**Background**

Pilots who race by live video want to train at home and in sports halls, where larger racing craft are too heavy and too fast. A small brand wants a palm-sized indoor racing quadcopter, flown by the picture of its nose camera. It is sold ready to fly to people who already own a hand transmitter and video goggles. Sales are put at 10,000 a year.

**Goals**

- 90 mm class, measured diagonally between opposite rotor axes.
- Six minutes of mixed flying per charge, at a mean 18.5 W from a 3.7 V supply.
- Full thrust of at least twice the craft's weight, for climbing and hard turns.
- Blades shielded sideways all round against walls and furniture.
- Battery changed by hand between flights. Propellers replaced at home with a simple hand tool.

**Constraints**

- Fits a carry case with 150 x 150 x 75 mm of clear room, aerials included.
- At most 60 g ready to fly. No payload.
- Survives a tilted landing that pushes any one motor upward with 13 N.
- Dry rooms only.
- Obeys the customer's 2.4 GHz DEVO hand transmitter. The rotors stop when the signal is lost.
- Sends video on 5.8 GHz at no more than 25 mW, with eight selectable channels so that several pilots can fly together.
- Settings are made over USB.
- Cost at the factory gate of at most 30 dollars, without hand transmitter, goggles and charger.

# The design

**What six minutes and 60 grams ask for**

A mean 18.5 W at 3.7 V is 5 A, and 5 A for 0.1 h is 0.5 Ah. That calls for at least 500 mAh, and I began with one lithium polymer cell of just that, 8 x 20 mm in section and about 11.4 g. A 25C cell gives 12.5 A, above the 9 A that I expect at full throttle.

I carry 52 g as the design mass. Adding up the pieces gives nearer 54 g, and undrawn parts 2 g more, so I use 56 g below. Each rotor then lifts 14 g in hover and must reach 28 g for twice the weight.

**Four rotors on a 64 mm square**

Axes 64 mm apart give 64 x √2 = 90.5 mm on the diagonal. Propellers of 65 mm would overlap their neighbours. At 55 mm there are 9 mm between the blade circles.

Brushless motors would last longer. Each needs six switches and its own commutation, so 24 switches in all; four brushed motors need four. The cost aim decides for bought 8.5 x 20 mm coreless brushed motors, driving the propellers directly.

- At 30,000 rpm a propeller gives about 31 g and takes 1.4 mN m. The motor does this on 3.6 V and 2 A. That is above its continuous rating of 1 mN m, so full throttle is for bursts.
- Four rotors lift 124 g, or 2.2 times 56 g.
- Hovering takes 30,000 x √(14 / 31), or about 20,000 rpm, and some 0.9 A each.
- For speeding up, the motor gives 2.5 mN m at the controller's limit of 3.6 A.
- Bronze sleeve bearings carry the shaft. In steady flight at full throttle they take 0.3 N of thrust.

The PP propellers are moulded in two hands and pressed 3.4 mm onto the 1 mm shafts. The bore is 0.95 mm, -0.06/+0.025, so the fit is 0.025 to 0.11 mm tight. I estimate that the loosest holds 4 mN m, still to be tested.

**A frame cut from sheet**

A landing on one motor puts 13 N some 26 mm from the nearest spacer. Each arm is two ribs, 2.1 to 2.3 mm wide and 1.6 mm thick, with a section modulus of 4.36 x 1.6² / 6 = 1.86 mm³. The stress is 13 x 26 / 1.86 = 180 MPa.

A moulded nylon frame held to 60 MPa would need ribs 2.8 mm deep. It would be about half as stiff, and would need another mould. Carbon laminate is lighter and stiffer than glass-epoxy, but it conducts, and aerials pass through this plate. Bare glass-epoxy is cut by any circuit-board shop without tooling, which suits the cost aim. I take 1.6 mm for the top plate and 1.2 mm for the lower one.

The open arms also leave the rotors' air a way down. The motors are glued into 8.55 mm bores with four notches for the glue. The lands are about 35 mm², so 13 N shears the glue at 0.4 MPa.

**Twelve millimetres between the plates**

The camera sets the deck height: its housing is 11.8 mm square, and the nylon spacers are 12 mm long. The camera's board stands in a slot in each plate, which aims it without a bracket.

The controller lies on a foam frame on the lower plate. The video transmitter stands on two 6 mm posts behind the camera, 3.2 mm above the controller where they overlap. The receiver is taped under the top plate. The lower plate is closed under the controller's live joints, and the craft stands on the screw heads below it.

**The battery goes on top**

Between the plates, an 8 mm cell would push out the boards. Underneath, a soft pouch would take every landing. On top it lies on a thin foam pad under a rubber band, and slides out toward the nose.

The band goes round twice, at the waist between the arms, and pulls about 5 N a side. The top plate holds the motors near mid-length, so the blades pass about 3.6 mm above the battery.

**A guard only where walls are**

Four closed rings would also run between the rotors, where no wall reaches, and would add mass for nothing. One clover-shaped rim follows only the outer sides. It is 130.4 mm across and at least 3.0 mm from the blades.

Two spokes run from each motor to the rim. PP bends without cracking, and 10,000 a year carries a mould. Six crush ribs in each collar grip the can 0.1 mm tight, so the guard needs no screws. Hubs sit 1 mm above the collars, which admits a prying fork.

**Radio above the blades**

A quarter wave at 5.8 GHz is 12.9 mm. The video aerial is a sleeve dipole on a coaxial stem beside the battery. Its brass sleeve starts 41 mm above the floor, 9 mm over the hubs, and the tip is at 65.8 mm. The stem passes 0.4 mm from the pouch and could dent the bare foil in a crash. The cell therefore comes with a stiff polycarbonate cover on each side there, 0.2 mm thick and 12 mm long, so that it may lie either way up.

The two receiver aerials rise through slots beside the battery. The left one stands nearly upright, 3.4 mm outside the circle of the rear left blades. With its tip 5 mm further back, it would lean over them, and a knock could put it in their way. A window in the top plate gives a way to the channel switch, which isn't drawn yet.

**Wires and plugs**

Motor leads run as twisted pairs under the arms to keyed 1.2 mm plugs, which are brought in from the open sides and pressed down. The band passes between these plugs. A glue bead takes the pull of the power leads off their solder. The battery's plug pair is the only isolator.

A 12 A fuse protects the motor supply. A step-up converter feeds the electronics, so picture and gyroscope do not follow the throttle. USB feeds only the electronics; the cell is charged off the craft.

**Order of assembly and service**

1. Glue the motors into the top plate in a fixture, then add the spacers and the receiver.
2. Load the boot loader, then build the lower deck with controller, transmitter and camera.
3. Pass the aerial up through an arm slot, screw on the deck and plug in the leads.
4. Glue the aerial's stem to the top plate, stick on the battery pad and stretch the band.
5. Press on the guard, then the propellers, with the motors backed from below.

Four screws release the lower deck once the band is cut and the plugs and the aerial's glue are off. A new band goes on only with the propellers and the guard off. A motor is glued in, so replacing one means breaking its bond.

**Check against the brief**

- 90 mm class: met, 90.5 mm.
- Case: met, 130.4 x 130.4 x 65.8 mm in 150 x 150 x 75 mm.
- Mass: to be weighed. The pieces add up to about 54 g, and the chips and other small parts on the two boards, which aren't drawn, add an estimated 2 g. That leaves 4 g for all the changes below.
- Six minutes: missed. 0.5 Ah / 5 A is exactly 0.1 h, with no reserve, and at 5 A such a cell gives less than its rated charge. It must be a larger one, longer but no wider or higher, sized by a discharge test.
- Twice the weight: missed. The 2.2 needs 3.6 V at the motors. At 9 A a full cell gives about 4.2 - 9 x 0.1 = 3.3 V, so 2.2 x (3.3 / 3.6)² = 1.85. A half-full one sags to 3.7 - 9 x 0.1 = 2.8 V, which leaves about 2.2 x (2.8 / 3.6)² = 1.3. The larger cell will sag less but weigh more, so the motors must also be wound for the lower voltage. That takes more current, and a test must show twice the final weight within the fuse's 12 A.
- 13 N landing: to be tested. I estimate 290 MPa at the rib roots, against a strength of 415 MPa lengthwise in the sheet and less in other directions. The arms run at about 45° to the plate's length, where glass cloth is weakest, so the plate must be cut with its arms along the glass.
- Shielded blades: missed. The rim runs all round, but protects only in slow hits, to be tested. With an estimated 2.8 N/mm, the rim reaches the blades in a wall hit of about 0.9 m/s. Thicker sections would raise that and add mass. The rim must be stiffer as well as further out, where the case leaves 9.8 mm a side, until it passes wall hits at flying speed.
- Battery change: by hand and without a tool, but to be tested. The cell must slide while the band presses it down with about 10 N, and the heavier plug must still part by hand.
- Propeller change: to be tested. A fork takes the hub off, but pressing a new one on may take an estimated 60 N, with the motor's rear cap backed meanwhile. A simple hand tool that does both has yet to be designed.
- Control link and stop on signal loss: provided by the receiver and controller, to be tested.
- Video: to be tested. The transmitter's circuit must hold 25 mW and give eight channels, and the aerial needs tuning.
- USB settings: meant for a socket on the controller, which isn't in the model yet. It must be drawn with room for its plug, then tested with the firmware.
- Dry rooms: met; nothing is sealed.
- Cost: not costed. Brushed motors, routed plates, bought modules and press fits serve it. Parts, moulds, assembly and testing, priced for 10,000 a year with all the changes named here, must come to at most 30 dollars.

Two weak spots could start a fire and must go. The battery plug is rated at 2 A and carries 4 to 9 A, so it needs a heavier pair rated for 12 A, and a place for it clear of the rear motor and the floor. The cell has no protection board, and the joints ahead of the fuse are guarded only by glue, foam and the lower plate. A 12 A board at the cell's tabs must cut off shorts and overcharge, at a little cost in voltage, but must not trip in flight.

The model that follows doesn't have these changes yet. Cell, plug, protection board, motors, guard, USB socket, channel switch and propeller tool all hold up its release, and the changes to the craft may together exceed your 60 g. Their masses must be added up first, and any excess taken out of other pieces.

design.py (build123d, millimetres) builds the pieces and their assembly, and ends with product, the parts list, where each made piece names the folder of its shop programs. Its other words: bodies: what moves as one, the first standing still; joins: how the copies of a body hold; joints: a tree, each at 0 in the pose drawn; cables: drawn only; order: each copy with the way it comes from, and how far; show: about six seconds of the product at work; in_place: wound, tied or threaded where it sits; yearly: how many are made in a year; spec: the ratings, loads, sizes and flows of such a product; drives: what moves each axis; tools: tool points with their payload; balances: it walks, flies, swims or balances; tolerances: datums, sizes and fits that matter, by piece. Part 1 of 2:

FILE: design.py
"""A 90 mm brushed indoor FPV quadcopter. The nose points to -x."""

import math
from functools import cache

from build123d import *


# Rotors, in the order front left, front right, rear right, rear left
ARM = 32  # motor axes from the middle, in x and y
MOTORS = [(-ARM, -ARM), (-ARM, ARM), (ARM, ARM), (ARM, -ARM)]
SPIN = [-1, 1, -1, 1]  # 1 is anticlockwise from above
BLADE_ANGLES = [108, 152, 162, 46]

# Frame stack
SCREW_D, SCREW_L, SCREW_PITCH, SCREW_HOLE = 2, 6, 0.4, 2.2  # M2; over 2 d of thread in the nylon
HEAD_D, HEAD_H = 3.8, 0.8
BOTTOM_T, TOP_T = 1.2, 1.6
SPACER_D, SPACER_L = 4.5, 12
BOTTOM_Z = HEAD_H
DECK_Z = BOTTOM_Z + BOTTOM_T
TOP_Z = DECK_Z + SPACER_L
SEAT_Z = TOP_Z + TOP_T
POST_FRONT, POST_REAR, POST_Y = -14.7, 16.3, 12.5
POSTS = [(x, side * POST_Y) for x in (POST_FRONT, POST_REAR) for side in (-1, 1)]

# Plates
NOSE_X, NOSE_Y, NOSE_R = -29.5, 8, 2.5
TAIL_X = 20
WAIST_Y = 13
EAR_R = 2.3
RING_D, RING_BORE = 13.6, 8.55  # the four lands of the bore centre an 8.5 motor can
NOTCH_D, NOTCH_AT = 1.2, 4.4  # glue notches round each bore
CORNER_R = 0.9
SLOT_Y = 9.9  # inner edge of the arm slots
BOTTOM_Y = 10.4
BAND_X, BAND_W, BAND_T = 2.6, 3.6, 0.7  # both turns together
STRAP_X, STRAP_Y, STRAP_SLOT = 1.2, 10.4, (9.6, 1.5)
AERIAL_X, AERIAL_D = STRAP_X + (STRAP_SLOT[0] - STRAP_SLOT[1]) / 2, 1.1  # the aerials rise through the strap slots' rear ends
TOP_EDGE = [(NOSE_X, 0), (NOSE_X, NOSE_Y), (-17.2, 10.2), (-35, 28), (-28.3, 35), (BAND_X - 2.1, WAIST_Y),
            (BAND_X + 2.1, WAIST_Y), (28.6, 34.8), (35.4, 28), (TAIL_X, 11.1), (TAIL_X, 0)]
FRONT_SLOT = [(-30.5, 26.7), (-26.4, 30.9), (-5.5, 14.9), (-5.5, SLOT_Y), (POST_FRONT + EAR_R, SLOT_Y),
              (POST_FRONT + EAR_R, POST_Y), (POST_FRONT - 1.6, POST_Y)]
REAR_SLOT = [(31, 26.4), (27.3, 30.7), (7.3, 12.5), (7.3, SLOT_Y), (POST_REAR - EAR_R, SLOT_Y),
             (POST_REAR - EAR_R, POST_Y), (POST_REAR + 2, POST_Y)]
BOTTOM_EDGE = [(NOSE_X, 0), (NOSE_X, NOSE_Y), (POST_FRONT - EAR_R - 4, NOSE_Y), (POST_FRONT - EAR_R, BOTTOM_Y), (POST_FRONT - EAR_R, POST_Y),
               (POST_FRONT + EAR_R, POST_Y), (POST_FRONT + EAR_R, BOTTOM_Y), (POST_REAR - EAR_R, BOTTOM_Y), (POST_REAR - EAR_R, POST_Y),
               (POST_REAR + EAR_R, POST_Y), (POST_REAR + EAR_R, BOTTOM_Y), (TAIL_X, NOSE_Y), (TAIL_X, 0)]
WINDOW_X, WINDOW_SIZE, WINDOW_R = -16.5, (13, 15), 2  # gives a way to the channel switch

# Motor 8.5 x 20; heights from the can's lower rim
MOTOR_Z = 4
CAN_D, CAN_L, CAN_WALL = 8.5, 20, 0.4
SHAFT_D, SHAFT_OUT = 1.0, 5.3
NOSE_H = 0.4
TUBE_D, BUSH_D, BUSH_L = 2.6, 2.0, 1.6
MAGNET_D, MAGNET_L, MAGNET_Z = 6.1, 11.5, 5.6
CUP_D, CUP_BORE, CUP_L, CUP_Z = 7.3, 6.5, 14, 4
COMMUTATOR_D, COMMUTATOR_Z = 1.8, 1.7
CAP_Z, CAP_T, CAP_H = 0.3, 1.0, 3.2
BRUSH_T, BRUSH_W, BRUSH_L, BRUSH_Z = 0.1, 0.8, 3.2, 2.2
TERMINAL = (BRUSH_L - 0.9, COMMUTATOR_D / 2 + BRUSH_T + 0.3)  # where a lead is soldered to the back of its brush
STATORS = [Location((x, y, MOTOR_Z), (0, 0, math.degrees(math.atan2(y, x)) + 60)) for x, y in MOTORS]  # the leads lie across the arm

# Propeller; heights from the hub's lower face
PROP_Z = MOTOR_Z + CAN_L + 1.9  # a prying fork finds 1 mm between hub and guard
PROP_D, PROP_PITCH, ROOT_SLOPE = 55, 25, 0.5
HUB_D, HUB_FOOT_D, HUB_H = 4.2, 3.7, 6.1
PROP_BORE, PROP_BORE_BAND = 0.95, (-0.06, 0.025)  # pressed on the 1 mm motor shaft
BLADE_Z = 2.5
BLADE_EDGE = 0.55
# radius, chord in plan, thickness; PP needs 0.7
BLADE = [(1, 3.2, 1.2), (4, 4.8, 1.1), (7, 6.2, 1.0), (10, 7.1, 1.0), (13, 7.6, 0.95), (16, 7.8, 0.9), (19, 7.6, 0.9),
         (22, 6.9, 0.9), (24.3, 6.0, 0.85), (26, 4.6, 0.85), (27, 3.0, 0.8), (PROP_D / 2, 1.2, 0.7)]

# Guard; heights from the collars' lower face, offsets outward from the rim's inner foot
COLLAR_D, COLLAR_H, COLLAR_DEPTH, COLLAR_HOLE = 10.4, 4.2, 3.3, 5.6
COLLAR_BORE, GRIP_D, RIB_R, RIBS = 8.6, 8.4, 0.5, 6  # crush ribs, 0.1 tight on the 8.5 motor can
GUARD_Z = MOTOR_Z + CAN_L - COLLAR_DEPTH
LOBE_AT, LOBE_R, NOTCH_R = 32.6, 30.8, 5
NOTCH_Y = LOBE_AT + math.sqrt((LOBE_R + NOTCH_R) ** 2 - LOBE_AT**2)
SPOKE_Z, SPOKE_R = 1.7, 92
# run, width, height: a spoke blends into its collar and its hanger
SPOKE = [(4.4, 5.2, 2.7), (6, 3.9, 2.6), (9, 3.0, 2.4), (14, 2.5, 2.3), (21, 2.3, 2.2), (27, 2.3, 2.2), (30, 2.5, 2.4), (32, 3.2, 2.7)]
RIM_Z, RIM_H, RIM_W, RIM_LAND = 5.6, 3.5, 1.8, 1.4
RIM_TOP = RIM_Z + RIM_H
RIDGE_Z = RIM_Z + 1.5  # the ridge round the rim is the mould's parting line
RIM_DRAFT = 2.5
HANGER_ANGLE, HANGER_TOP, HANGER_FOOT, HANGER_Z = 9, 7.5, 3.6, SPOKE_Z - 1.5
BUMPER_OUT, BUMPER_L, WEB_T = 2.5, 21, 1.0
HORN_H, HORN_FOOT, HORN_TOP = 3.1, 14, 6

# Battery
PAD_T = 0.5
BATTERY_X, BATTERY_L, BATTERY_W, BATTERY_H, BATTERY_R = -4.4, 45, 20, 8, 3.2  # the 42 mm cell and its tabs, in their wrap
BATTERY_Z = SEAT_Z + PAD_T
TAPE_T, STRAND_W, STRAND_H, STRAND_PITCH, STRANDS = 1.2, 0.5, 0.1, 1.1, 13
PAD_X, PAD_SIZE = 4.5, (26, 17)
COVER_T, COVER_L, COVER_IN = 0.2, 12, 1.3  # a stiff shell on each side of the pouch, where the video antenna's stem passes

# Boards and their mounts
FC_X, FC_L, FC_W, FC_T, FC_PAD_T = 2.5, 35, 20, 0.8, 2
FC_Z = DECK_Z + FC_PAD_T
FC_TOP = FC_Z + FC_T
FC_PAD_WEB = 2.5  # a frame of foam, which shuts the underside's parts and the battery joints in against the bottom plate
VTX_X, VTX_L, VTX_W, VTX_T = -15.5, 18, 20, 1.0
STACK_POSTS = [(-18, side * 7) for side in (-1, 1)]
STACK_SPACER_D, STACK_SPACER_L, STACK_SCREW_L, NUT_AF, NUT_H = 4, 6, 10, 4, 1.6  # M2
VTX_Z = DECK_Z + STACK_SPACER_L
VTX_TOP = VTX_Z + VTX_T
RX_X, RX_L, RX_W, RX_T, RX_PAD_T = 5, 16, 12, 0.8, 2
RX_Z = TOP_Z - RX_PAD_T - RX_T
RX_PAD_SIZE = (14, 10)
BUZZER_AT, BUZZER_SIDE, BUZZER_H = (16.5, 6.6), 5, 2.5
BIND_X = 4.5  # the bind button faces out of the frame's open left side
BOARD_R = 1
# Wire holes, x and y in the craft, plus first
POWER_PADS = [(12, 1.9), (12, -1.9)]
VIDEO_PADS = [(-7.9, 8.4), (-7.9, 6.6)]
WIRE_HOLE, POWER_HOLE = 0.6, 1.1
THIN_D, POWER_D, TWIST = 0.6, 1.7, 10
LOOP_R = 2
BEAD_SIZE = (3.2, 6.8, 1.5)  # of glue round the power leads, which takes their pull and flexing off the solder

# Board sockets and their plugs at 1.2 mm pitch, Molex Pico-EZmate 78171 and 78172; x runs out along the wires
HEADER_PITCH, HEADER_BACK, HEADER_FRONT, HEADER_H = 1.2, -2, 2.5, 1.4
HEADER_SIDE, HEADER_WALL, HEADER_FLOOR, HEADER_PLAY = 0.9, 0.5, 0.25, 0.05
MATED_H, CATCH, CATCH_X, WIRE_Z = 1.55, 0.3, 0.8, 0.9
# x and y in the craft, and the way that the wires leave
HEADER_Y = 7.1
MOTOR_HEADERS = [(x, side * HEADER_Y, side * 90) for x, side in ((-2.6, -1), (-2.6, 1), (9.2, 1), (9.2, -1))]
RX_HEADER, VIDEO_HEADER, CAMERA_HEADER = (3.3, -HEADER_Y, 90), (3.3, HEADER_Y, -90), (-21.4, 0, 0)

# Camera; lengths forward from the back of its board
CAMERA_SIDE, CAMERA_BOARD_T = 11.8, 1
CAMERA_X, CAMERA_Z = -26.3, DECK_Z + CAMERA_SIDE / 2
CAMERA_BOARD = (14, 11.4)  # high and wide; its upper and lower edges stand in a slot of each plate
CAMERA_SLOT = (CAMERA_BOARD[1] + 1.4, CAMERA_BOARD_T + 0.3)  # its round ends lie beyond the board's corners
HOLDER_BASE, HOLDER_D, HOLDER_L = 2.2, 8.5, 4.4
LENS_THREAD, LENS_D, LENS_RING, LENS_FRONT = 7, 9.6, 2.3, 11.5  # M7 x 0.35
LENS_STEP_D, LENS_STEP = 8.2, 1
GLASS_D = 6

# Sleeve antenna; heights from the transmitter's top face
ANTENNA_X, ANTENNA_Y = -9.2, -11.3
COAX_D, BRAID_D, CORE_D, CONDUCTOR_D, CORE_L = 1.8, 1.3, 0.85, 0.3, 11  # RG178
SLEEVE_D, SLEEVE_WALL, SLEEVE_L, SLEEVE_Z = 4.5, 0.3, 12, 32
SOLDER_H = 1.8
ANTENNA_TAB = (5, 3)
# The braid is soldered through a plated ground hole; below it the dielectric stands proud, and the conductor crosses to a land of its own
BRAID_HOLE, BRAID_RING, BRAID_BARE, STAND_OFF, FEED_OFFSET = 1.4, 2.2, 1.2, 0.5, 2.1
STAY_D = 3.2  # clear glue round the stem, on the edge of the arm slot

# Two-pole plugs at 2 mm pitch, Molex 51005 and 51006 pattern; x runs from the wires to the mouth
POLE_PITCH = 2
PLUG_L, PLUG_W, PLUG_H, PLUG_KEY = 9.5, 5.8, 3, 0.8  # two bevelled edges key the polarity
SOCKET_L, SOCKET_W, SOCKET_H, SOCKET_NECK, SOCKET_NECK_W = 10.5, 8, 4.4, 4.5, 5
PLUG_AT = Location((38.6, -26.7, 7.8), (0, 0, -68)) * Rot(0, 47, 0)
SOCKET_AT = Location((53.8, -4.2, 13.2), (0, 0, 68)) * Rot(0, -18, 0)

# The ways that the leads take, from each motor to the controller, and out to the plugs and the aerials' tips
MOTOR_WAYS = [
    [(-27, -31.5, 1.8), (-24.4, -31, 3), (-22.3, -29, 7.5), (-19, -24.8, 11.2), (-12, -19.8, 11.5), (-5.5, -17.5, 8.5), (-3, -15, 6.4)],
    [(-29, 28, 1.8), (-27.4, 25.8, 3), (-24, 22.5, 9), (-16.8, 19.3, 12.2), (-7, 17.3, 9.3), (-3.2, 15, 6.5)],
    [(28.8, 28.2, 1.8), (27.1, 26.1, 3), (25.5, 22.5, 8.5), (25.2, 16.5, 10.5), (24.7, 11.5, 8), (21.8, 8.2, 8), (17, 7.8, 9.2), (13.4, 9.6, 9.6),
     (12.6, 13.4, 8.6), (11.2, 15.8, 7), (9.4, 14.6, 5.9)],
    [(30.8, -27.2, 1.8), (30.1, -24.6, 3), (27.3, -20.8, 8), (23, -20, 10.3), (17, -23.3, 11.6), (11.3, -24, 12), (7.3, -19.8, 11), (8.2, -15.4, 7)],
]
POWER_WAY = [(18, 0, 11.6), (24.5, -0.3, 11.4), (33.8, -6.4, 10.4), (42, -9.6, 10), (49, -9, 10.8)]
BATTERY_WAY = [(BATTERY_X + BATTERY_L / 2 + TAPE_T, -6.5, BATTERY_Z + BATTERY_H / 2),
               (22, -11, 20.2), (26, -16.5, 20.6), (31.5, -20.3, 19.3), (35.7, -22.2, 14)]
AERIAL_WAYS = {-1: [(5.9, -12.8, 25), (6.2, -14, 33.5)], 1: [(4.6, 13.2, 22.5), (0.4, 15.8, 29.4)]}

DOWN, RISE, FORE, AFT = (0, 0, -1), (0, 0, 1), (-1, 0, 0), (1, 0, 0)
UP = (Align.CENTER, Align.CENTER, Align.MIN)
AHEAD = (Align.MIN, Align.CENTER, Align.CENTER)


def both_sides(half):
    """A closed outline from its half on the +y side."""
    return half + [(x, -y) for x, y in reversed(half) if y]


def corners(face):
    """The vertices at which a face's outline has a kink."""
    kinks = []
    for vertex in face.vertices():
        ways = [e.tangent_at(k) for e in face.edges() for k in (0, 1) if (e.position_at(k) - Vector(vertex)).length < 1e-4]
        if len(ways) == 2 and abs(ways[0].dot(ways[1])) < 0.9999:
            kinks.append(vertex)
    return kinks


@cache
def top_plate_outline():
    with BuildSketch() as plan:
        Polygon(*both_sides(TOP_EDGE)[::-1], align=None)
        for slot in (FRONT_SLOT, REAR_SLOT):
            for side in (1, -1):
                Polygon(*[(x, side * y) for x, y in slot], align=None, mode=Mode.SUBTRACT)
        with Locations(*MOTORS):
            Circle(RING_D / 2)
        with Locations(*POSTS):
            Circle(EAR_R)
        fillet([v for v in corners(plan.face()) if abs(v.X - NOSE_X) < 0.01 and abs(v.Y) < SLOT_Y], NOSE_R)
        fillet(corners(plan.face()), CORNER_R)
        with Locations((WINDOW_X, 0)):
            RectangleRounded(*WINDOW_SIZE, WINDOW_R, mode=Mode.SUBTRACT)
        with Locations((STRAP_X, STRAP_Y), (STRAP_X, -STRAP_Y)):
            SlotOverall(*STRAP_SLOT, mode=Mode.SUBTRACT)
        with Locations((CAMERA_X - CAMERA_BOARD_T / 2, 0)):
            SlotOverall(*CAMERA_SLOT, rotation=90, mode=Mode.SUBTRACT)
        with Locations(*MOTORS):
            Circle(RING_BORE / 2, mode=Mode.SUBTRACT)
            with PolarLocations(NOTCH_AT, 4):
                Circle(NOTCH_D / 2, mode=Mode.SUBTRACT)
    return plan.sketch


def make_top_plate():
    with BuildPart() as plate:
        extrude(top_plate_outline(), TOP_T, dir=(0, 0, 1))
        with Locations(*POSTS):
            Hole(SCREW_HOLE / 2)
    return plate.part


@cache
def bottom_plate_outline():
    with BuildSketch() as plan:
        Polygon(*both_sides(BOTTOM_EDGE)[::-1], align=None)
        with Locations(*POSTS):
            Circle(EAR_R)
        fillet(plan.vertices().group_by(Axis.X)[0], NOSE_R)
        fillet(corners(plan.face()), CORNER_R)
        with Locations((CAMERA_X - CAMERA_BOARD_T / 2, 0)):
            SlotOverall(*CAMERA_SLOT, rotation=90, mode=Mode.SUBTRACT)
    return plan.sketch


def make_bottom_plate():
    with BuildPart() as plate:
        extrude(bottom_plate_outline(), BOTTOM_T, dir=(0, 0, 1))
        with Locations(*POSTS, *STACK_POSTS):
            Hole(SCREW_HOLE / 2)
    return plate.part


def standoff(d, length):
    with BuildPart() as spacer:
        Cylinder(d / 2, length, align=UP)
        chamfer(spacer.edges().filter_by(GeomType.CIRCLE), 0.2)
        Hole(SCREW_D / 2)
    return spacer.part


def make_spacer():
    return standoff(SPACER_D, SPACER_L)


def make_stack_spacer():
    return standoff(STACK_SPACER_D, STACK_SPACER_L)


def wafer_screw(length):
    with BuildPart() as screw:
        Cylinder(HEAD_D / 2, HEAD_H, align=UP)
        fillet(screw.edges().sort_by(Axis.Z)[-1], 0.3)
        with Locations((0, 0, -length)):
            Cylinder(SCREW_D / 2, length, align=UP)
        chamfer(screw.edges().sort_by(Axis.Z)[0], 0.2)
        for plane in (Plane.XZ, Plane.YZ):  # cross recess
            with BuildSketch(plane):
                Polygon((-1.1, HEAD_H), (-0.3, -0.3), (0.3, -0.3), (1.1, HEAD_H), align=None)
            extrude(amount=0.22, both=True, mode=Mode.SUBTRACT)
    return screw.part


def make_screw():
    return wafer_screw(SCREW_L)


def make_stack_screw():
    return wafer_screw(STACK_SCREW_L)


def make_stack_nut():
    with BuildPart() as nut:
        with BuildSketch():
            RegularPolygon(NUT_AF / 2, 6, major_radius=False)
        extrude(amount=NUT_H)
        Hole(SCREW_D / 2)
    return nut.part


def inner_face(z):
    """How far out the rim's drafted inner face lies at a height."""
    return (z - RIM_Z) * math.tan(math.radians(RIM_DRAFT))


def clover(out, z):
    """The guard's outline at an offset from the rim's inner foot: four lobes and four notches."""
    lobe, notch = Vector(LOBE_AT, LOBE_AT, z), Vector(0, NOTCH_Y, z)
    meet = notch + (lobe - notch).normalized() * (NOTCH_R - out)
    crown = lobe + Vector(1, 1).normalized() * (LOBE_R + out)
    quarter = [Edge.make_three_point_arc((meet.Y, meet.X, z), crown, meet),
               Edge.make_three_point_arc(meet, notch - Vector(0, NOTCH_R - out), (-meet.X, meet.Y, z))]
    return Wire([edge.rotate(Axis.Z, 90 * k) for k in range(4) for edge in quarter])


def rim_quarter():
    """One lobe of the rim, and the notch that follows it."""
    lean = inner_face(RIM_TOP)
    with BuildSketch() as section:
        Polygon((0, RIM_Z), (RIM_LAND, RIM_Z), (RIM_W, RIDGE_Z), (lean + RIM_LAND, RIM_TOP), (lean, RIM_TOP), align=None)
        fillet(section.vertices().group_by(Axis.Y)[-1], 0.45)
    slant = math.degrees(math.asin((NOTCH_Y - LOBE_AT) / (LOBE_R + NOTCH_R)))
    joint = Pos(LOBE_AT, LOBE_AT) * Rot(0, 0, 180 - slant) * Pos(LOBE_R, 0) * (Plane.XZ * section.face())
    with BuildPart() as quarter:
        revolve(joint, Axis((LOBE_AT, LOBE_AT, 0), (0, 0, -1)), 270 - 2 * slant)
        revolve(joint, Axis((0, NOTCH_Y, 0), (0, 0, -1)), 180 - 2 * slant)
    return quarter.part


def rim_tab(section, elevation):
    """A tab on a lobe about the origin, toward +x: its section across the rim, cut to its outline as seen from outside."""
    with BuildPart() as tab:
        with BuildSketch(Plane.XZ.rotated((0, 0, -30))):
            Polygon(*[(LOBE_R + out, z) for out, z in section], align=None)
        revolve(axis=Axis.Z, revolution_arc=60)
        extrude(elevation, 2 * LOBE_R, dir=(1, 0, 0), mode=Mode.INTERSECT)
    return tab.part


def hanger():
    """The tab under the rim on which a spoke ends."""
    flank = [(HANGER_Z, HANGER_FOOT / 2), (RIM_Z - 1.3, HANGER_TOP / 2 - 1.3), (RIM_Z + 0.1, HANGER_TOP / 2)]
    with BuildSketch(Plane.YZ) as side:
        Polygon(*[(y, z) for z, y in both_sides(flank)], align=None)
        fillet(side.vertices().group_by(Axis.Y)[0], 0.7)
        fillet(side.vertices().group_by(Axis.Y)[-2], 2.5)
    inside, foot = inner_face(SPOKE_Z), HANGER_Z - 0.1
    section = [(inside + 0.05, foot), (RIM_LAND - 0.15, foot), (RIM_LAND, RIM_Z), (0, RIM_Z), (inside, SPOKE_Z)]
    return rim_tab(section, side.sketch)


def horn():
    """The raised bumper on a lobe's diagonal."""
    top = RIM_TOP + HORN_H
    with BuildSketch(Plane.YZ) as side:
        Polygon(*[(y, z) for z, y in both_sides([(RIDGE_Z, HORN_FOOT / 2), (top, HORN_TOP / 2)])], align=None)
        fillet(side.vertices().group_by(Axis.Y)[-1], 1.2)
    section = [(0.5, RIDGE_Z - 0.1), (BUMPER_OUT - 0.1, RIDGE_Z - 0.1), (BUMPER_OUT - 0.3, top + 0.1), (1.3, top + 0.1), (0.15, RIM_TOP - 0.7)]
    return rim_tab(section, side.sketch)


def spoke():
    """A curved, tapering spoke from a collar at the origin, leaving it along +x."""
    sections = []
    for run, width, height in SPOKE:
        turn = run / SPOKE_R
        at = (SPOKE_R * math.sin(turn), SPOKE_R * (1 - math.cos(turn)), SPOKE_Z)
        plane = Plane(at, x_dir=(-math.sin(turn), math.cos(turn), 0), z_dir=(math.cos(turn), math.sin(turn), 0))
        sections.append(Wire([Edge.make_ellipse(width / 2, height / 2, plane)]))
    return Solid.make_loft(sections)


def collar():
    r = COLLAR_D / 2
    with BuildPart() as cap:
        with BuildSketch(Plane.XZ) as section:
            Polygon((0, 0), (r - 0.05, 0), (r, SPOKE_Z), (r - 0.08, COLLAR_H), (0, COLLAR_H), align=None)
            fillet(section.vertices().group_by(Axis.Y)[-1].sort_by(Axis.X)[-1], 0.7)
        revolve(axis=Axis.Z)
    return cap.part


def collar_seat():
    """The room of the motor can in a collar, with its lead-in, between the crush ribs."""
    r = COLLAR_BORE / 2
    with BuildPart() as seat:
        with BuildSketch(Plane.XZ):
            Polygon((0, 0), (r + 0.2, 0), (r, 0.4), (r, COLLAR_DEPTH), (0, COLLAR_DEPTH), align=None)
        revolve(axis=Axis.Z)
        with PolarLocations(GRIP_D / 2 + RIB_R, RIBS):
            with Locations((0, 0, 0.4)):
                Cone(RIB_R - 0.25, RIB_R, 0.8, align=UP, mode=Mode.SUBTRACT)
            with Locations((0, 0, 1.2)):
                Cylinder(RIB_R, COLLAR_DEPTH, align=UP, mode=Mode.SUBTRACT)
    return seat.part


def four_lobes(shape):
    """A feature of the rear right lobe, mirrored into all four."""
    pair = [shape, shape.mirror(Plane.XZ)]
    return pair + [s.mirror(Plane.YZ) for s in pair]


@cache
def make_guard():
    lobe = Pos(LOBE_AT, LOBE_AT)
    hangers = [s for a in (0, 90) for s in four_lobes(lobe * Rot(0, 0, a + HANGER_ANGLE) * hanger())]
    horns = four_lobes(lobe * Rot(0, 0, 45) * horn())
    spokes = [s for a in (0, 90) for s in four_lobes(Pos(ARM, ARM) * Rot(0, 0, a) * spoke())]
    quarter, cap, seat = rim_quarter(), collar(), collar_seat()
    with BuildPart() as guard:
        with PolarLocations(0, 4):
            add(quarter)
        add(hangers)
        with BuildSketch(Plane.XY.offset(RIDGE_Z - WEB_T / 2)):
            with PolarLocations(LOBE_AT * math.sqrt(2), 4, 45):  # a ledge under each bumper
                Circle(LOBE_R + BUMPER_OUT)
            with PolarLocations(LOBE_AT * math.sqrt(2) + LOBE_R - 1.5, 4, 45):
                Ellipse(5.5, BUMPER_L / 2, mode=Mode.INTERSECT)
            with PolarLocations(NOTCH_Y, 4):  # three scallops stiffen each notch
                with Locations((RIM_W - NOTCH_R + 0.3, 0)):
                    Ellipse(2, 2.1)
                for side in (1, -1):
                    with Locations((-0.4, side * 3.5)):
                        Ellipse(3.1, 1.3, rotation=side * 30)
            add(Face(clover(0.6, 0)), mode=Mode.SUBTRACT)
        extrude(amount=WEB_T)
        add(horns)
        with Locations(*MOTORS):
            add(cap)
        add(spokes)
        with Locations(*MOTORS):
            add(seat, mode=Mode.SUBTRACT)
            Hole(COLLAR_HOLE / 2)
    return guard.part


def blade_slope(r):
    """Rise over run across the blade: a true helix outboard, easing off toward the root."""
    return 1 / math.hypot(2 * math.pi * r / PROP_PITCH, 1 / ROOT_SLOPE)


def blade_section(r, chord, thickness):
    """A flat-bottomed aerofoil of an anticlockwise blade on +x; its leading edge lies toward +y."""
    point = lambda y, up: Vector(r, y * chord, BLADE_Z + y * chord * blade_slope(r) + up - BLADE_EDGE / 2)
    crown = thickness - BLADE_EDGE
    back = [point(y, BLADE_EDGE + share * crown) for y, share in ((0.5, 0), (0.36, 0.7), (0.12, 1), (-0.2, 0.7), (-0.5, 0))]
    belly = [back[-1], point(-0.5, 0), point(0.5, 0), back[0]]
    return Wire([Edge.make_spline(back, parameters=[0, 0.14, 0.38, 0.7, 1]), *(Edge.make_line(a, b) for a, b in zip(belly, belly[1:]))])


@cache
def make_propeller_ccw():
    r = HUB_D / 2
    blade = Solid.make_loft([blade_section(*row) for row in BLADE])
    depth = MOTOR_Z + CAN_L + SHAFT_OUT - PROP_Z
    with BuildPart() as propeller:
        with BuildSketch(Plane.XZ):
            with BuildLine():
                Polyline((0, HUB_H), (0, 0), (HUB_FOOT_D / 2, 0), (r, BLADE_Z - 1.3), (r, HUB_H - r))
                RadiusArc((r, HUB_H - r), (0, HUB_H), -r)
            make_face()
        revolve(axis=Axis.Z)
        with PolarLocations(0, 2):
            add(blade)
        Cylinder(PROP_BORE / 2, depth, align=UP, mode=Mode.SUBTRACT)
        Cone(PROP_BORE / 2 + 0.3, PROP_BORE / 2, 0.3, align=UP, mode=Mode.SUBTRACT)
    return propeller.part


def make_propeller_cw():
    return mirror(make_propeller_ccw(), Plane.XZ)


def ring(outer, inner, z, length):
    with BuildPart() as part:
        with BuildSketch(Plane.XY.offset(z)):
            Circle(outer / 2)
            Circle(inner / 2, mode=Mode.SUBTRACT)
        extrude(amount=length)
    return part.part


def make_motor_can():
    with BuildPart() as can:
        Cylinder(CAN_D / 2, CAN_L, align=UP)
        fillet(can.edges().sort_by(Axis.Z)[-1], CAN_WALL)
        Cylinder(CAN_D / 2 - CAN_WALL, CAN_L - 0.5, align=UP, mode=Mode.SUBTRACT)
        with Locations((0, 0, CAN_L - 1.8)):  # the neck that holds the bearing tube
            Cylinder(TUBE_D / 2 + CAN_WALL, 1.5, align=UP)
        Hole(TUBE_D / 2)
        with PolarLocations(CAN_D / 2, 4, 45):  # crimp nicks
            Box(1.4, 0.9, 1.2, mode=Mode.SUBTRACT)
    return can.part


def make_motor_tube():
    return ring(TUBE_D, BUSH_D, MAGNET_Z, CAN_L + NOSE_H - MAGNET_Z)


def make_motor_magnet():
    return ring(MAGNET_D, TUBE_D, MAGNET_Z, MAGNET_L)


def make_motor_bearing():
    return ring(BUSH_D, SHAFT_D + 0.04, 0, BUSH_L)


def make_motor_cap():
    with BuildPart() as cap:
        with Locations((0, 0, CAP_Z)):
            Cylinder(CAN_D / 2 - CAN_WALL, CAP_H, align=UP)
        with Locations((0, 0, CAP_Z + CAP_T)):
            Cylinder(CAN_D / 2 - CAN_WALL - 0.6, CAP_H, align=UP, mode=Mode.SUBTRACT)
        with PolarLocations(0, 2):  # brush posts, and the leads' holes
            with Locations((TERMINAL[0], COMMUTATOR_D / 2 + BRUSH_T, CAP_Z)):
                Box(1.4, 1.1, CAP_H, align=(Align.CENTER, Align.MIN, Align.MIN))
            with Locations(TERMINAL):
                Hole(THIN_D / 2 + 0.05)
    return cap.part


def make_motor_brush():
    with BuildPart() as brush:
        with Locations((-0.5, (COMMUTATOR_D + BRUSH_T) / 2, BRUSH_Z + BRUSH_W / 2)):
            Box(BRUSH_L, BRUSH_T, BRUSH_W, align=AHEAD)
    return brush.part


def make_motor_shaft():
    foot = CAP_Z + CAP_T
    with BuildPart() as shaft:
        with Locations((0, 0, foot)):
            Cylinder(SHAFT_D / 2, CAN_L + SHAFT_OUT - foot, align=UP)
        chamfer(shaft.edges().filter_by(GeomType.CIRCLE), 0.12)
    return shaft.part


def make_motor_commutator():
    with BuildPart() as commutator:
        with Locations((0, 0, COMMUTATOR_Z)):
            Cylinder(COMMUTATOR_D / 2, MAGNET_Z - 0.1 - COMMUTATOR_Z, align=UP)
        with Locations((0, 0, CUP_Z)):
            Cylinder(CUP_BORE / 2, 1, align=UP)
        Hole(SHAFT_D / 2)
    return commutator.part


def make_motor_winding():
    return ring(CUP_D, CUP_BORE, CUP_Z, CUP_L)


def make_battery():
    half = BATTERY_L / 2
    # x, width, height: the wrap is pinched at the nose and open at the tail
    rows = [(-half, BATTERY_W - 0.6, BATTERY_H - 4), (-half + 1, BATTERY_W - 0.2, BATTERY_H - 1.6), (-half + 3, BATTERY_W, BATTERY_H),
            (half - 2, BATTERY_W, BATTERY_H), (half, BATTERY_W - 0.4, BATTERY_H - 1)]
    with BuildPart() as battery:
        for x, width, height in rows:
            with BuildSketch(Plane.YZ.offset(x)):
                with Locations((0, BATTERY_H / 2)):
                    RectangleRounded(width, height, BATTERY_R * height / BATTERY_H)
        loft(ruled=True)
    return battery.part


def tape_end(grow):
    with BuildPart() as tape:
        with BuildSketch(Plane.YZ.offset(BATTERY_L / 2)):
            with Locations((0, BATTERY_H / 2)):
                RectangleRounded(BATTERY_W - 1.4 + 2 * grow, BATTERY_H - 1.8 + 2 * grow, BATTERY_R - 0.8 + grow)
        extrude(amount=TAPE_T + grow)
        fillet(tape.faces().sort_by(Axis.X)[-1].edges(), 0.9 + grow)
    return tape.part


def make_battery_tape():
    film, ribbed = tape_end(0), tape_end(STRAND_H)
    with BuildPart() as tape:
        with BuildSketch():  # the tape's glass strands stand out as ribs
            with GridLocations(0, STRAND_PITCH, 1, STRANDS):
                Rectangle(2 * BATTERY_L, STRAND_W)
        extrude(amount=BATTERY_H)
        add(ribbed, mode=Mode.INTERSECT)
        add(film)
    return tape.part


def make_pouch_cover():
    """A shell round the pouch's left side; turned about, it fits the right one."""
    with BuildPart() as cover:
        with BuildSketch(Plane.YZ):
            with Locations((0, BATTERY_H / 2)):
                RectangleRounded(BATTERY_W + 2 * COVER_T, BATTERY_H + 2 * COVER_T, BATTERY_R + COVER_T)
                RectangleRounded(BATTERY_W, BATTERY_H, BATTERY_R, mode=Mode.SUBTRACT)
            with Locations((-BATTERY_W / 2, BATTERY_H / 2)):
                Rectangle(2 * COVER_IN, BATTERY_H, mode=Mode.INTERSECT)
        extrude(amount=COVER_L / 2, both=True)
    return cover.part


def make_band():
    """The band as it lies: two turns side by side round the battery, the top plate's waist and the bottom plate."""
    shoulder = Vector(BATTERY_W / 2 - BATTERY_R, BATTERY_Z + BATTERY_H - BATTERY_R)
    waist = Vector(WAIST_Y, SEAT_Z)
    reach = waist - shoulder
    leave = math.atan2(reach.Y, reach.X) + math.acos(BATTERY_R / reach.length)
    off = shoulder + Vector(math.cos(leave), math.sin(leave)) * BATTERY_R
    crest = shoulder + Vector(0, BATTERY_R)
    with BuildSketch() as inside:
        with BuildLine():
            Polyline((0, BOTTOM_Z), (BOTTOM_Y, BOTTOM_Z), (WAIST_Y, TOP_Z), waist, off)
            RadiusArc(off, crest, -BATTERY_R)
            Line(crest, (0, crest.Y))
            mirror(about=Plane.YZ)
        make_face()
    with BuildPart() as turn:
        with BuildSketch(Plane.YZ):
            add(inside.sketch)
            offset(amount=BAND_T)
            add(inside.sketch, mode=Mode.SUBTRACT)
        extrude(amount=BAND_W / 4, both=True)
        fillet([edge for face in turn.faces().filter_by(Plane.YZ) for edge in face.outer_wire().edges()], BAND_T / 2)
    with BuildPart() as band:
        with GridLocations(BAND_W / 2, 0, 2, 1):
            add(turn.part)
    return band.part


def pad(size, thickness, web=None):
    with BuildPart() as foam:
        with BuildSketch():
            RectangleRounded(*size, BOARD_R)
            if web:
                RectangleRounded(size[0] - 2 * web, size[1] - 2 * web, BOARD_R, mode=Mode.SUBTRACT)
        extrude(amount=thickness)
    return foam.part


def make_battery_pad():
    return pad(PAD_SIZE, PAD_T)


def make_controller_pad():
    return pad((FC_L, FC_W), FC_PAD_T, FC_PAD_WEB)


def make_receiver_pad():
    return pad(RX_PAD_SIZE, RX_PAD_T)


def controller_outline():
    with BuildSketch() as plan:
        RectangleRounded(FC_L, FC_W, BOARD_R)
    return plan.sketch


def make_flight_controller():
    with BuildPart() as board:
        extrude(controller_outline(), FC_T)
        with Locations(*[(x - FC_X, y) for x, y in POWER_PADS]):
            Hole(POWER_HOLE / 2)
    return board.part


def make_buzzer():
    with BuildPart() as buzzer:
        Box(BUZZER_SIDE, BUZZER_SIDE, BUZZER_H, align=UP)
        chamfer(buzzer.edges().filter_by(Axis.Z), 0.3)
        with Locations((0, 0, BUZZER_H)):
            Hole(0.5, 1)
    return buzzer.part


def make_lead_bead():
    with BuildPart() as bead:
        with BuildSketch():
            SlotOverall(BEAD_SIZE[1], BEAD_SIZE[0], rotation=90)
        extrude(amount=BEAD_SIZE[2])
        fillet(bead.faces().sort_by(Axis.Z)[-1].edges(), 0.4)
        with Locations(*[(0, y) for x, y in POWER_PADS]):
            Hole(POWER_D / 2)
    return bead.part


def transmitter_outline():
    width, out = ANTENNA_TAB
    with BuildSketch() as plan:
        Rectangle(VTX_L, VTX_W)
        with Locations((VTX_L / 2, -VTX_W / 2)):
            Rectangle(width, out, align=Align.MAX)
        fillet(plan.vertices(), BOARD_R)
    return plan.sketch


def make_video_transmitter():
    with BuildPart() as board:
        extrude(transmitter_outline(), VTX_T, dir=(0, 0, 1))
        for places, d in ((VIDEO_PADS, WIRE_HOLE), (STACK_POSTS, SCREW_HOLE), ([(ANTENNA_X, ANTENNA_Y)], BRAID_HOLE)):
            with Locations(*[(x - VTX_X, y) for x, y in places]):
                Hole(d / 2)
    return board.part


def header_socket(poles):
    """A low tray, open on top and toward the wires, with a window in each side wall for the plug's catch."""
    width = poles * HEADER_PITCH + 2 * HEADER_SIDE
    floor = (Align.MIN, Align.CENTER, Align.MIN)
    with BuildPart() as socket:
        with Locations((HEADER_BACK, 0)):
            Box(HEADER_FRONT - HEADER_BACK, width, HEADER_H, align=floor)
        with Locations((HEADER_BACK + HEADER_WALL, 0, HEADER_FLOOR)):
            Box(HEADER_FRONT - HEADER_BACK, width - 2 * HEADER_WALL, HEADER_H, align=floor, mode=Mode.SUBTRACT)
        chamfer([e for e in socket.edges().group_by(Axis.Z)[-1].filter_by(Axis.X) if abs(e.center().Y) < width / 2 - 0.1], 0.2)
        with Locations((CATCH_X, 0, HEADER_FLOOR)):
            Box(1 + 2 * HEADER_PLAY, width, 2 * CATCH + HEADER_PLAY, align=UP, mode=Mode.SUBTRACT)
    return socket.part


def header_plug(poles):
    """It is pressed down into its tray; the wires at one end and the catches off the middle let it in one way only."""
    half = poles * HEADER_PITCH / 2 + HEADER_SIDE - HEADER_WALL - HEADER_PLAY
    back, tip = HEADER_BACK + HEADER_WALL + HEADER_PLAY, half + HEADER_PLAY + CATCH
    with BuildPart() as plug:
        with Locations((back, 0, HEADER_FLOOR)):
            Box(HEADER_FRONT - back, 2 * half, MATED_H - HEADER_FLOOR, align=(Align.MIN, Align.CENTER, Align.MIN))
        with BuildSketch(Plane.YZ.offset(CATCH_X)):
            flank = [(HEADER_FLOOR, half), (HEADER_FLOOR + 2 * CATCH - 0.1, tip), (HEADER_FLOOR + 2 * CATCH, tip)]
            Polygon(*[(y, z) for z, y in both_sides(flank)], align=None)
        extrude(amount=0.5, both=True)
        with Locations((0, 0, MATED_H)):  # latch windows of the contacts
            with GridLocations(0, HEADER_PITCH, 1, poles):
                Box(1.4, 0.6, 0.5, mode=Mode.SUBTRACT)
    return plug.part


def make_two_pole_socket():
    return header_socket(2)


def make_two_pole_plug():
    return header_plug(2)


def make_three_pole_socket():
    return header_socket(3)


def make_three_pole_plug():
    return header_plug(3)


def make_receiver():
    with BuildPart() as receiver:
        with BuildSketch():
            RectangleRounded(RX_L, RX_W, 0.5)
        extrude(amount=RX_T)
        # radio chip, processor, crystal, and the side-push bind switch with its button, on the underside
        for x, y, length, width, height in ((4.5, 1, 6, 6, 0.9), (-4.5, -2.5, 4, 4, 0.8), (-4.5, 2.5, 3.2, 2.5, 0.7),
                                            (BIND_X, 1.3 - RX_W / 2, 3.5, 2.6, 1.3), (BIND_X, -RX_W / 2, 1.7, 1.4, 1.1)):
            with Locations((x, y, -height)):
                Box(length, width, height, align=UP)
    return receiver.part


def make_camera_board():
    with BuildPart() as board:
        Box(*CAMERA_BOARD, CAMERA_BOARD_T, align=UP)
        chamfer(board.edges().filter_by(Axis.Y), 0.25)
        with Locations((0, 0, CAMERA_BOARD_T)):  # CMOS sensor
            Box(5, 5, 0.8, align=UP)
    return board.part


def make_camera_holder():
    with BuildPart() as holder:
        with Locations((0, 0, CAMERA_BOARD_T)):
            Box(CAMERA_SIDE, CAMERA_SIDE, HOLDER_BASE, align=UP)
            fillet(holder.edges().filter_by(Axis.Z), 0.6)
            Cylinder(HOLDER_D / 2, HOLDER_L, align=UP)
            Box(8, 8, 1.4, align=UP, mode=Mode.SUBTRACT)
        Hole(LENS_THREAD / 2)
    return holder.part


def make_camera_lens():
    r, step, neck = LENS_D / 2, LENS_STEP_D / 2, LENS_THREAD / 2
    back = LENS_FRONT - LENS_RING
    with BuildPart() as lens:
        with BuildSketch(Plane.XZ):
            Polygon((1.5, 3), (neck, 3), (neck, back - LENS_STEP - 0.3), (step, back - LENS_STEP), (step, back), (r - 0.2, back), (r, back + 0.2),
                    (r, LENS_FRONT - 0.4), (r - 0.4, LENS_FRONT), (GLASS_D / 2, LENS_FRONT), (GLASS_D / 2, LENS_FRONT - 1.5),
                    (1.5, LENS_FRONT - 1.5), align=None)
        revolve(axis=Axis.Z)
    return lens.part


def make_camera_glass():
    r, seat = GLASS_D / 2, LENS_FRONT - 1.5
    with BuildPart() as glass:
        with BuildSketch(Plane.XZ):
            with BuildLine():
                Polyline((0, LENS_FRONT + 0.2), (0, seat), (r, seat), (r, LENS_FRONT - 0.4))
                TangentArc((0, LENS_FRONT + 0.2), (r, LENS_FRONT - 0.4), tangent=(1, 0))
            make_face()
        revolve(axis=Axis.Z)
    return glass.part


def make_antenna_stem():
    top, foot = SLEEVE_Z + SLEEVE_L - 1, -VTX_T - STAND_OFF
    with BuildPart() as stem:
        with BuildSketch(Plane.XZ):  # dielectric, tinned braid with its solder fillet, jacket
            Polygon((0, foot), (CORE_D / 2, foot), (CORE_D / 2, -VTX_T), (BRAID_D / 2, -VTX_T), (BRAID_D / 2, 0), (BRAID_RING / 2, 0),
                    (BRAID_D / 2 + 0.1, BRAID_BARE), (COAX_D / 2, BRAID_BARE), (COAX_D / 2, top), (0, top), align=None)
        revolve(axis=Axis.Z)
    return stem.part


def make_antenna_stay():
    with BuildPart() as stay:
        with BuildSketch():
            Circle(STAY_D / 2)
            Rectangle(STAY_D, STAY_D, align=(Align.CENTER, Align.MIN))
            with Locations((0, -SLOT_Y - ANTENNA_Y)):
                Rectangle(STAY_D, STAY_D, align=(Align.CENTER, Align.MIN), mode=Mode.SUBTRACT)
        extrude(amount=TOP_T)
        fillet([e for e in stay.edges().filter_by(Plane.XY) if e.center().Y < 1], 0.5)
        Hole(COAX_D / 2)
    return stay.part


def make_antenna_braid():
    """The braid, fanned out over the sleeve's mouth and filled with solder."""
    top, r = SLEEVE_Z + SLEEVE_L, SLEEVE_D / 2 - SLEEVE_WALL - 0.02
    with BuildPart() as braid:
        with BuildSketch(Plane.XZ):
            with BuildLine():
                Polyline((CORE_D / 2, top + SOLDER_H), (0, top + SOLDER_H), (0, top - 1), (r, top - 1), (r, top), (r + 0.2, top))
                TangentArc((r + 0.2, top), (CORE_D / 2, top + SOLDER_H), tangent=(0, 1))
            make_face()
        revolve(axis=Axis.Z)
    return braid.part


def make_antenna_core():
    with BuildPart() as core:
        with Locations((0, 0, SLEEVE_Z + SLEEVE_L + SOLDER_H)):
            Cylinder(CORE_D / 2, CORE_L, align=UP)
    return core.part


def make_antenna_sleeve():
    return ring(SLEEVE_D, SLEEVE_D - 2 * SLEEVE_WALL, 0, SLEEVE_L)


def keyed_section(play):
    """The plug's section across x, or with play its room in the socket."""
    y, z = PLUG_W / 2 + play, PLUG_H / 2 + play
    with BuildSketch(Plane.YZ) as section:
        Polygon((-y, z), (-y, PLUG_KEY - z), (PLUG_KEY - y, -z), (y - PLUG_KEY, -z), (y, PLUG_KEY - z), (y, z), align=None)
    return section.sketch


def make_battery_plug():
    flank = [(0, SOCKET_NECK_W / 2), (SOCKET_NECK, SOCKET_NECK_W / 2), (SOCKET_NECK + 1, PLUG_W / 2), (PLUG_L, PLUG_W / 2)]
    with BuildPart() as plug:
        with BuildSketch():
            Polygon(*both_sides(flank)[::-1], align=None)
        extrude(amount=PLUG_H / 2, both=True)
        extrude(keyed_section(0), PLUG_L, dir=(1, 0, 0), mode=Mode.INTERSECT)
        chamfer(plug.faces().sort_by(Axis.X)[-1].edges(), 0.3)
        with GridLocations(0, POLE_PITCH, 1, 2):
            Box(PLUG_L, 1.4, 1.6, align=AHEAD, mode=Mode.SUBTRACT)
    return plug.part


def make_power_socket():
    with BuildPart() as socket:
        Box(SOCKET_NECK, SOCKET_NECK_W, PLUG_H, align=AHEAD)
        with Locations((SOCKET_NECK, 0)):
            Box(SOCKET_L - SOCKET_NECK, SOCKET_W, SOCKET_H, align=AHEAD)
        fillet(socket.edges().filter_by(Axis.X), 0.4)
        floor = SOCKET_NECK + 0.8  # of the plug's room, which is open on top between two lips
        extrude(Pos(floor, 0) * keyed_section(0.1), SOCKET_L, dir=(1, 0, 0), mode=Mode.SUBTRACT)
        with Locations((floor, 0, SOCKET_H / 2)):
            Box(SOCKET_L, SOCKET_NECK_W - 0.2, 2, align=AHEAD, mode=Mode.SUBTRACT)
        with Locations((SOCKET_L - 1.3, 0)):
            Box(2, SOCKET_NECK_W - 0.2, SOCKET_H, align=AHEAD, mode=Mode.SUBTRACT)
        with GridLocations(0, POLE_PITCH, 1, 2):
            Box(SOCKET_NECK + 1, 1.4, 1.6, align=AHEAD, mode=Mode.SUBTRACT)
            with Locations((SOCKET_NECK - 2.2, 0, PLUG_H / 2)):  # latch windows
                Box(1.8, 0.8, 2, align=AHEAD, mode=Mode.SUBTRACT)
    return socket.part


def make_plug_contact():
    with BuildPart() as contact:
        Box(PLUG_L - 1, 1.4, 1.6, align=AHEAD)
        with Locations((SOCKET_NECK, 0)):
            Box(PLUG_L, 0.7, 0.7, align=AHEAD, mode=Mode.SUBTRACT)
    return contact.part


def make_socket_contact():
    with BuildPart() as contact:
        Box(SOCKET_NECK, 1.4, 1.6, align=AHEAD)
        Box(SOCKET_L - 1.8, 0.7, 0.7, align=AHEAD)
    return contact.part


def cable(d, colour, points):
    return {"d": d, "finish": colour, "through": [["frame", at, way] for at, way in points]}


def seated(header, z):
    x, y, way = header
    return Location((x, y, z), (0, 0, way))


def entries(header, z, poles):
    """Where the wires enter a seated plug, pole 1 first, and the way out along them."""
    at = seated(header, z)
    places = [(at * Pos(HEADER_FRONT, (k - (poles - 1) / 2) * HEADER_PITCH, WIRE_Z)).position for k in range(poles)]
    return places, (at * Pos(1, 0, 0)).position - at.position


def twisted_pair(stator, way, header, spin):
    """A motor's leads: down out of its cap, twisted along their way, and into its plug, whose pole 1 is plus.
    A clockwise motor has plus on its first brush, an anticlockwise one on its second."""
    poles, outward = entries(header, FC_TOP, 2)
    ends, colours = poles[::-spin], LEAD_COLOURS[spin][::-spin]
    path = Spline(*way, (ends[0] + ends[1]) / 2 + outward * 2.5)
    crossed = path.tangent_at(1).cross(Vector(RISE)).dot(ends[0] - ends[1]) < 0
    count = 4 * int(path.length / TWIST) + 2 * crossed  # quarter turns; each lead ends on the side of its pole
    wires = []
    for phase, end, colour in zip((0, math.pi), ends, colours):
        points = [((stator * Rot(0, 0, math.degrees(phase)) * Pos(*TERMINAL, z)).position, DOWN) for z in (BRUSH_Z + BRUSH_W / 2, CAP_Z)]
        for k in range(count + 1):
            along = path.tangent_at(k / count)
            across = along.cross(Vector(RISE)).normalized()
            turn = phase + k * math.pi / 2
            out = across * math.cos(turn) + along.cross(across) * math.sin(turn)
            lean = along.cross(out) * (math.pi * THIN_D / TWIST)
            points.append((path.position_at(k / count) + out * THIN_D / 2, (along + lean).normalized()))
        wires.append(cable(THIN_D, colour, points + [(end, -outward)]))
    return wires


def power_leads(way, plug, red_side, starts):
    """A red and a black lead side by side along their way, into the two contacts of a plug."""
    into = (plug * Pos(1, 0, 0)).position - plug.position
    path = Spline(*way, plug.position, tangents=[Vector(way[1]) - Vector(way[0]), into])
    wires = []
    for side, start, colour in zip((red_side, -red_side), starts, ("#d42030 rubber", "black rubber")):
        points = list(start)
        for k in range(8):
            along = path.tangent_at(k / 8)
            points.append((path.position_at(k / 8) + Vector(RISE).cross(along).normalized() * side * POWER_D / 2, along))
        wires.append(cable(POWER_D, colour, points + [((plug * Pos(0, side * POLE_PITCH / 2, 0)).position, into)]))
    return wires

def receiver_leads():
    """In from the plug, forward side by side, and back in a loop to the receiver's edge: slack to draw the plug out at the side."""
    edge, high = RX_X - RX_L / 2, RX_Z + RX_T / 2
    low, turn = high - 2 * LOOP_R, edge - 0.5
    poles, outward = entries(RX_HEADER, FC_TOP, 3)
    wires = []
    for pole, colour in zip(poles, SIGNAL_COLOURS):
        y = pole.X - RX_HEADER[0] - HEADER_PITCH
        wires.append(cable(THIN_D, colour, [(pole, outward), ((0, y, low - 0.6), FORE), ((turn, y, low), FORE), ((turn - LOOP_R, y, low + LOOP_R), RISE),
                                            ((turn, y, high), AFT), ((edge, y, high), AFT)]))
    return wires


def video_leads():
    """In from the plug, forward, up behind the transmitter's edge and down into its holes."""
    poles, outward = entries(VIDEO_HEADER, FC_TOP, 2)
    wires = []
    for pole, (x, y), colour in zip(poles, VIDEO_PADS, SIGNAL_COLOURS):
        lane = 2 + VIDEO_HEADER[0] - pole.X
        wires.append(cable(THIN_D, colour, [(pole, outward), ((0.5, lane, FC_TOP + 1.9), FORE), ((x + 2 * LOOP_R, y - 2, VTX_TOP), (0, 0.5, 1)),
                                            ((x + LOOP_R, y - 0.5, VTX_TOP + LOOP_R), (-1, 0.4, 0)), ((x, y, VTX_TOP), DOWN)]))
    return wires


def camera_leads():
    """From the back of the camera, over its plug, and round into it: slack to lift the plug or the camera out."""
    poles, outward = entries(CAMERA_HEADER, VTX_TOP, 3)
    return [cable(THIN_D, colour, [((CAMERA_X, pole.Y, TOP_Z - 1.5), AFT), (pole + (0, 0, 2 * LOOP_R), AFT), (pole + (LOOP_R, 0, LOOP_R), DOWN), (pole, -outward)])
            for pole, colour in zip(poles, SIGNAL_COLOURS)]


def antenna_feed():
    """The coaxial cable's conductor, bent over from the end of its dielectric to the land under the transmitter."""
    foot = Vector(ANTENNA_X, ANTENNA_Y, VTX_Z - STAND_OFF)
    return cable(CONDUCTOR_D, "tin", [(foot, DOWN), (foot + (0, 0.7, -CONDUCTOR_D), (0, 1, 0)), (foot + (0, FEED_OFFSET, STAND_OFF), (0, 1, 1))])


def aerial(side):
    """A receiver aerial: out from the board's edge, up through a strap slot, and free above it."""
    bend, tip = map(Vector, AERIAL_WAYS[side])
    root, hole = Vector(AERIAL_X, side * (RX_W / 2 - 0.5), RX_Z - AERIAL_D / 2), Vector(AERIAL_X, side * STRAP_Y, SEAT_Z)
    points = [(root, (0, side, 0)), (hole - (0, 0, TOP_T - 0.4), RISE), (hole + (0, 0, 0.3), (0, side * 0.1, 1)),
              (bend, (tip - hole).normalized()), (tip, (tip - bend - (0, 0, 2)).normalized())]
    return cable(AERIAL_D, "#8c8a92 plastic", points)


def copies(name, numbers):
    return [f"{name}-{n}" for n in numbers]


def rotor_parts(n):
    return [f"Motor {part}-{n}" for part in ("shaft", "commutator", "winding")]


def motor_parts(n):
    pairs = [f"Motor {part}-{k}" for part in ("bearing", "brush") for k in (2 * n - 1, 2 * n)]
    return [f"Motor {part}-{n}" for part in ("can", "tube", "magnet", "cap")] + pairs + rotor_parts(n)


if __name__ == "__main__":
    hubs = [Location((x, y, PROP_Z), (0, 0, angle)) for (x, y), angle in zip(MOTORS, BLADE_ANGLES)]
    camera = Location((CAMERA_X, 0, CAMERA_Z), (0, -90, 0))
    antenna = Location((ANTENNA_X, ANTENNA_Y, VTX_TOP))
    battery = Location((BATTERY_X, 0, BATTERY_Z))
    poles = [Pos(0, side * POLE_PITCH / 2, 0) for side in (1, -1)]
    two_poles = [seated(header, FC_TOP) for header in (*MOTOR_HEADERS, VIDEO_HEADER)]
    three_poles = [seated(RX_HEADER, FC_TOP), seated(CAMERA_HEADER, VTX_TOP)]
    assembly = Compound(children=[
        Location((0, 0, TOP_Z)) * make_top_plate(),  # Top plate-1
        Location((0, 0, BOTTOM_Z)) * make_bottom_plate(),  # Bottom plate-1
        *[Location((x, y, DECK_Z)) * make_spacer() for x, y in POSTS],  # Spacer
        *[Location((x, y, SEAT_Z)) * make_screw() for x, y in POSTS],  # Screw
        *[Location((x, y, BOTTOM_Z), (180, 0, 0)) * make_screw() for x, y in POSTS],  # Screw
        *[at * make_motor_can() for at in STATORS],  # Motor can
        *[at * make_motor_tube() for at in STATORS],  # Motor tube
        *[at * make_motor_magnet() for at in STATORS],  # Motor magnet
        *[at * Pos(0, 0, z) * make_motor_bearing() for at in STATORS for z in (MAGNET_Z, CAN_L + NOSE_H - BUSH_L)],  # Motor bearing
        *[at * make_motor_cap() for at in STATORS],  # Motor cap
        *[at * Rot(0, 0, turn) * make_motor_brush() for at in STATORS for turn in (0, 180)],  # Motor brush
        *[at * make_motor_shaft() for at in STATORS],  # Motor shaft
        *[at * make_motor_commutator() for at in STATORS],  # Motor commutator
        *[at * make_motor_winding() for at in STATORS],  # Motor winding
        Location((0, 0, GUARD_Z)) * make_guard(),  # Guard-1
        hubs[0] * make_propeller_cw(),  # Red propeller CW-1
        hubs[1] * make_propeller_ccw(),  # Red propeller CCW-1
        hubs[2] * make_propeller_cw(),  # White propeller CW-1
        hubs[3] * make_propeller_ccw(),  # White propeller CCW-1
        Location((FC_X, 0, DECK_Z)) * make_controller_pad(),  # Controller pad-1
        Location((FC_X, 0, FC_Z)) * make_flight_controller(),  # Flight controller-1
        Location((*BUZZER_AT, FC_TOP)) * make_buzzer(),  # Buzzer-1
        Location((POWER_PADS[0][0], 0, FC_TOP)) * make_lead_bead(),  # Lead bead-1
        *[Location((x, y, BOTTOM_Z), (180, 0, 0)) * make_stack_screw() for x, y in STACK_POSTS],  # Stack screw
        *[Location((x, y, DECK_Z)) * make_stack_spacer() for x, y in STACK_POSTS],  # Stack spacer
        *[Location((x, y, VTX_TOP)) * make_stack_nut() for x, y in STACK_POSTS],  # Stack nut
        Location((VTX_X, 0, VTX_Z)) * make_video_transmitter(),  # Video transmitter-1
        *[at * make_two_pole_socket() for at in two_poles],  # Two-pole socket
        *[at * make_two_pole_plug() for at in two_poles],  # Two-pole plug
        *[at * make_three_pole_socket() for at in three_poles],  # Three-pole socket
        *[at * make_three_pole_plug() for at in three_poles],  # Three-pole plug
        Location((RX_X, 0, TOP_Z - RX_PAD_T)) * make_receiver_pad(),  # Receiver pad-1
        Location((RX_X, 0, RX_Z)) * make_receiver(),  # Receiver-1
        camera * make_camera_board(),  # Camera board-1
        camera * make_camera_holder(),  # Camera holder-1
        camera * make_camera_lens(),  # Camera lens-1
        camera * make_camera_glass(),  # Camera glass-1
        antenna * make_antenna_stem(),  # Antenna stem-1
        antenna * make_antenna_braid(),  # Antenna braid-1
        antenna * make_antenna_core(),  # Antenna core-1
        antenna * Pos(0, 0, SLEEVE_Z) * make_antenna_sleeve(),  # Antenna sleeve-1
        Location((ANTENNA_X, ANTENNA_Y, TOP_Z)) * make_antenna_stay(),  # Antenna stay-1
        Location((PAD_X, 0, SEAT_Z)) * make_battery_pad(),  # Battery pad-1
        battery * make_battery(),  # Battery-1
        battery * make_battery_tape(),  # Battery tape-1
        *[battery * Pos(ANTENNA_X - BATTERY_X, 0, 0) * Rot(0, 0, turn) * make_pouch_cover() for turn in (0, 180)],  # Pouch cover
        Location((BAND_X, 0, 0)) * make_band(),  # Band-1
        PLUG_AT * make_battery_plug(),  # Battery plug-1
        *[PLUG_AT * pole * make_plug_contact() for pole in poles],  # Plug contact
        SOCKET_AT * make_power_socket(),  # Power socket-1
        *[SOCKET_AT * pole * make_socket_contact() for pole in poles],  # Socket contact
    ])

FOUR = (1, 2, 3, 4)
ROTORS = ["front left rotor", "front right rotor", "rear right rotor", "rear left rotor"]
PROPELLERS = ["Red propeller CW-1", "Red propeller CCW-1", "White propeller CW-1", "White propeller CCW-1"]
CAMERA_PARTS = ["Camera board-1", "Camera holder-1", "Camera lens-1", "Camera glass-1"]
CONTROLLER_PARTS = [*copies("Two-pole socket", range(1, 6)), "Three-pole socket-1", "Buzzer-1"]
LEAD_COLOURS = {-1: ("white plastic", "black plastic"), 1: ("red plastic", "#1c6fc0 plastic")}  # by spin, plus first
SIGNAL_COLOURS = ("red plastic", "black plastic", "yellow plastic")
TOP_SPEED = 30000  # rpm, for 31 g of thrust


def m2(male, start, end):
    return {"male": male, "d": SCREW_D, "pitch": SCREW_PITCH, "from": [0, 0, start], "to": [0, 0, end]}


def plugging(plug, side):
    """A step of the order: the plug comes in between the decks from that side, and is pressed down."""
    return {"put": [plug], "path": [[0, 0, 2], [0, side * 12, 0]]}


def throttle(turns, seconds):
    return {"move": {name: spin * 360 * n for name, spin, n in zip(ROTORS, SPIN, turns)}, "seconds": seconds, "steady": True}


MOTOR = "8520 coreless brushed motor, 3.7 V 2.2 A, 46000 rpm, 1 mm through shaft; set of two clockwise (white, black) and two anticlockwise (red, blue)"
CAMERA = "camera module 700 TVL, CMOS, 3.3 V 0.25 W, M7 lens"
COAX = "coaxial cable RG178, 50 ohm, stripped and tinned"
CELL = "lithium polymer pouch cell 802042, 3.7 V, 500 mAh, 25C, with polycarbonate side covers"
PLUG = "two-pole plug 2.0 mm, Molex 51005 pattern"
SOCKET = "two-pole socket 2.0 mm, Molex 51006 pattern"
HEADER = "board socket 1.2 mm, {} poles, 3 A, Molex Pico-EZmate 78171"
HOUSING = "crimp plug 1.2 mm, {} poles, 3 A, Molex Pico-EZmate 78172"
RED, WHITE, CARBON = "#d81e2c plastic", "#e9e9ee plastic", "#1c1c1e plastic"

product = {
    "name": "Indoor FPV quadcopter",
    "yearly": 10000,
    "pieces": {
        "Top plate": {"folder": "top_plate", "material": "FR4", "finish": CARBON},
        "Bottom plate": {"folder": "bottom_plate", "material": "FR4", "finish": CARBON},
        "Guard": {"folder": "guard", "material": "PP", "finish": WHITE},
        "Red propeller CW": {"folder": "propeller_cw", "material": "PP", "finish": RED},
        "Red propeller CCW": {"folder": "propeller_ccw", "material": "PP", "finish": RED},
        "White propeller CW": {"folder": "propeller_cw", "material": "PP", "finish": WHITE},
        "White propeller CCW": {"folder": "propeller_ccw", "material": "PP", "finish": WHITE},
        "Flight controller": {"folder": "flight_controller", "material": "FR4", "finish": "black plastic"},
        "Video transmitter": {"folder": "video_transmitter", "material": "FR4", "finish": "black plastic"},
        "Antenna sleeve": {"folder": "antenna_sleeve", "material": "brass C260", "finish": "brass"},
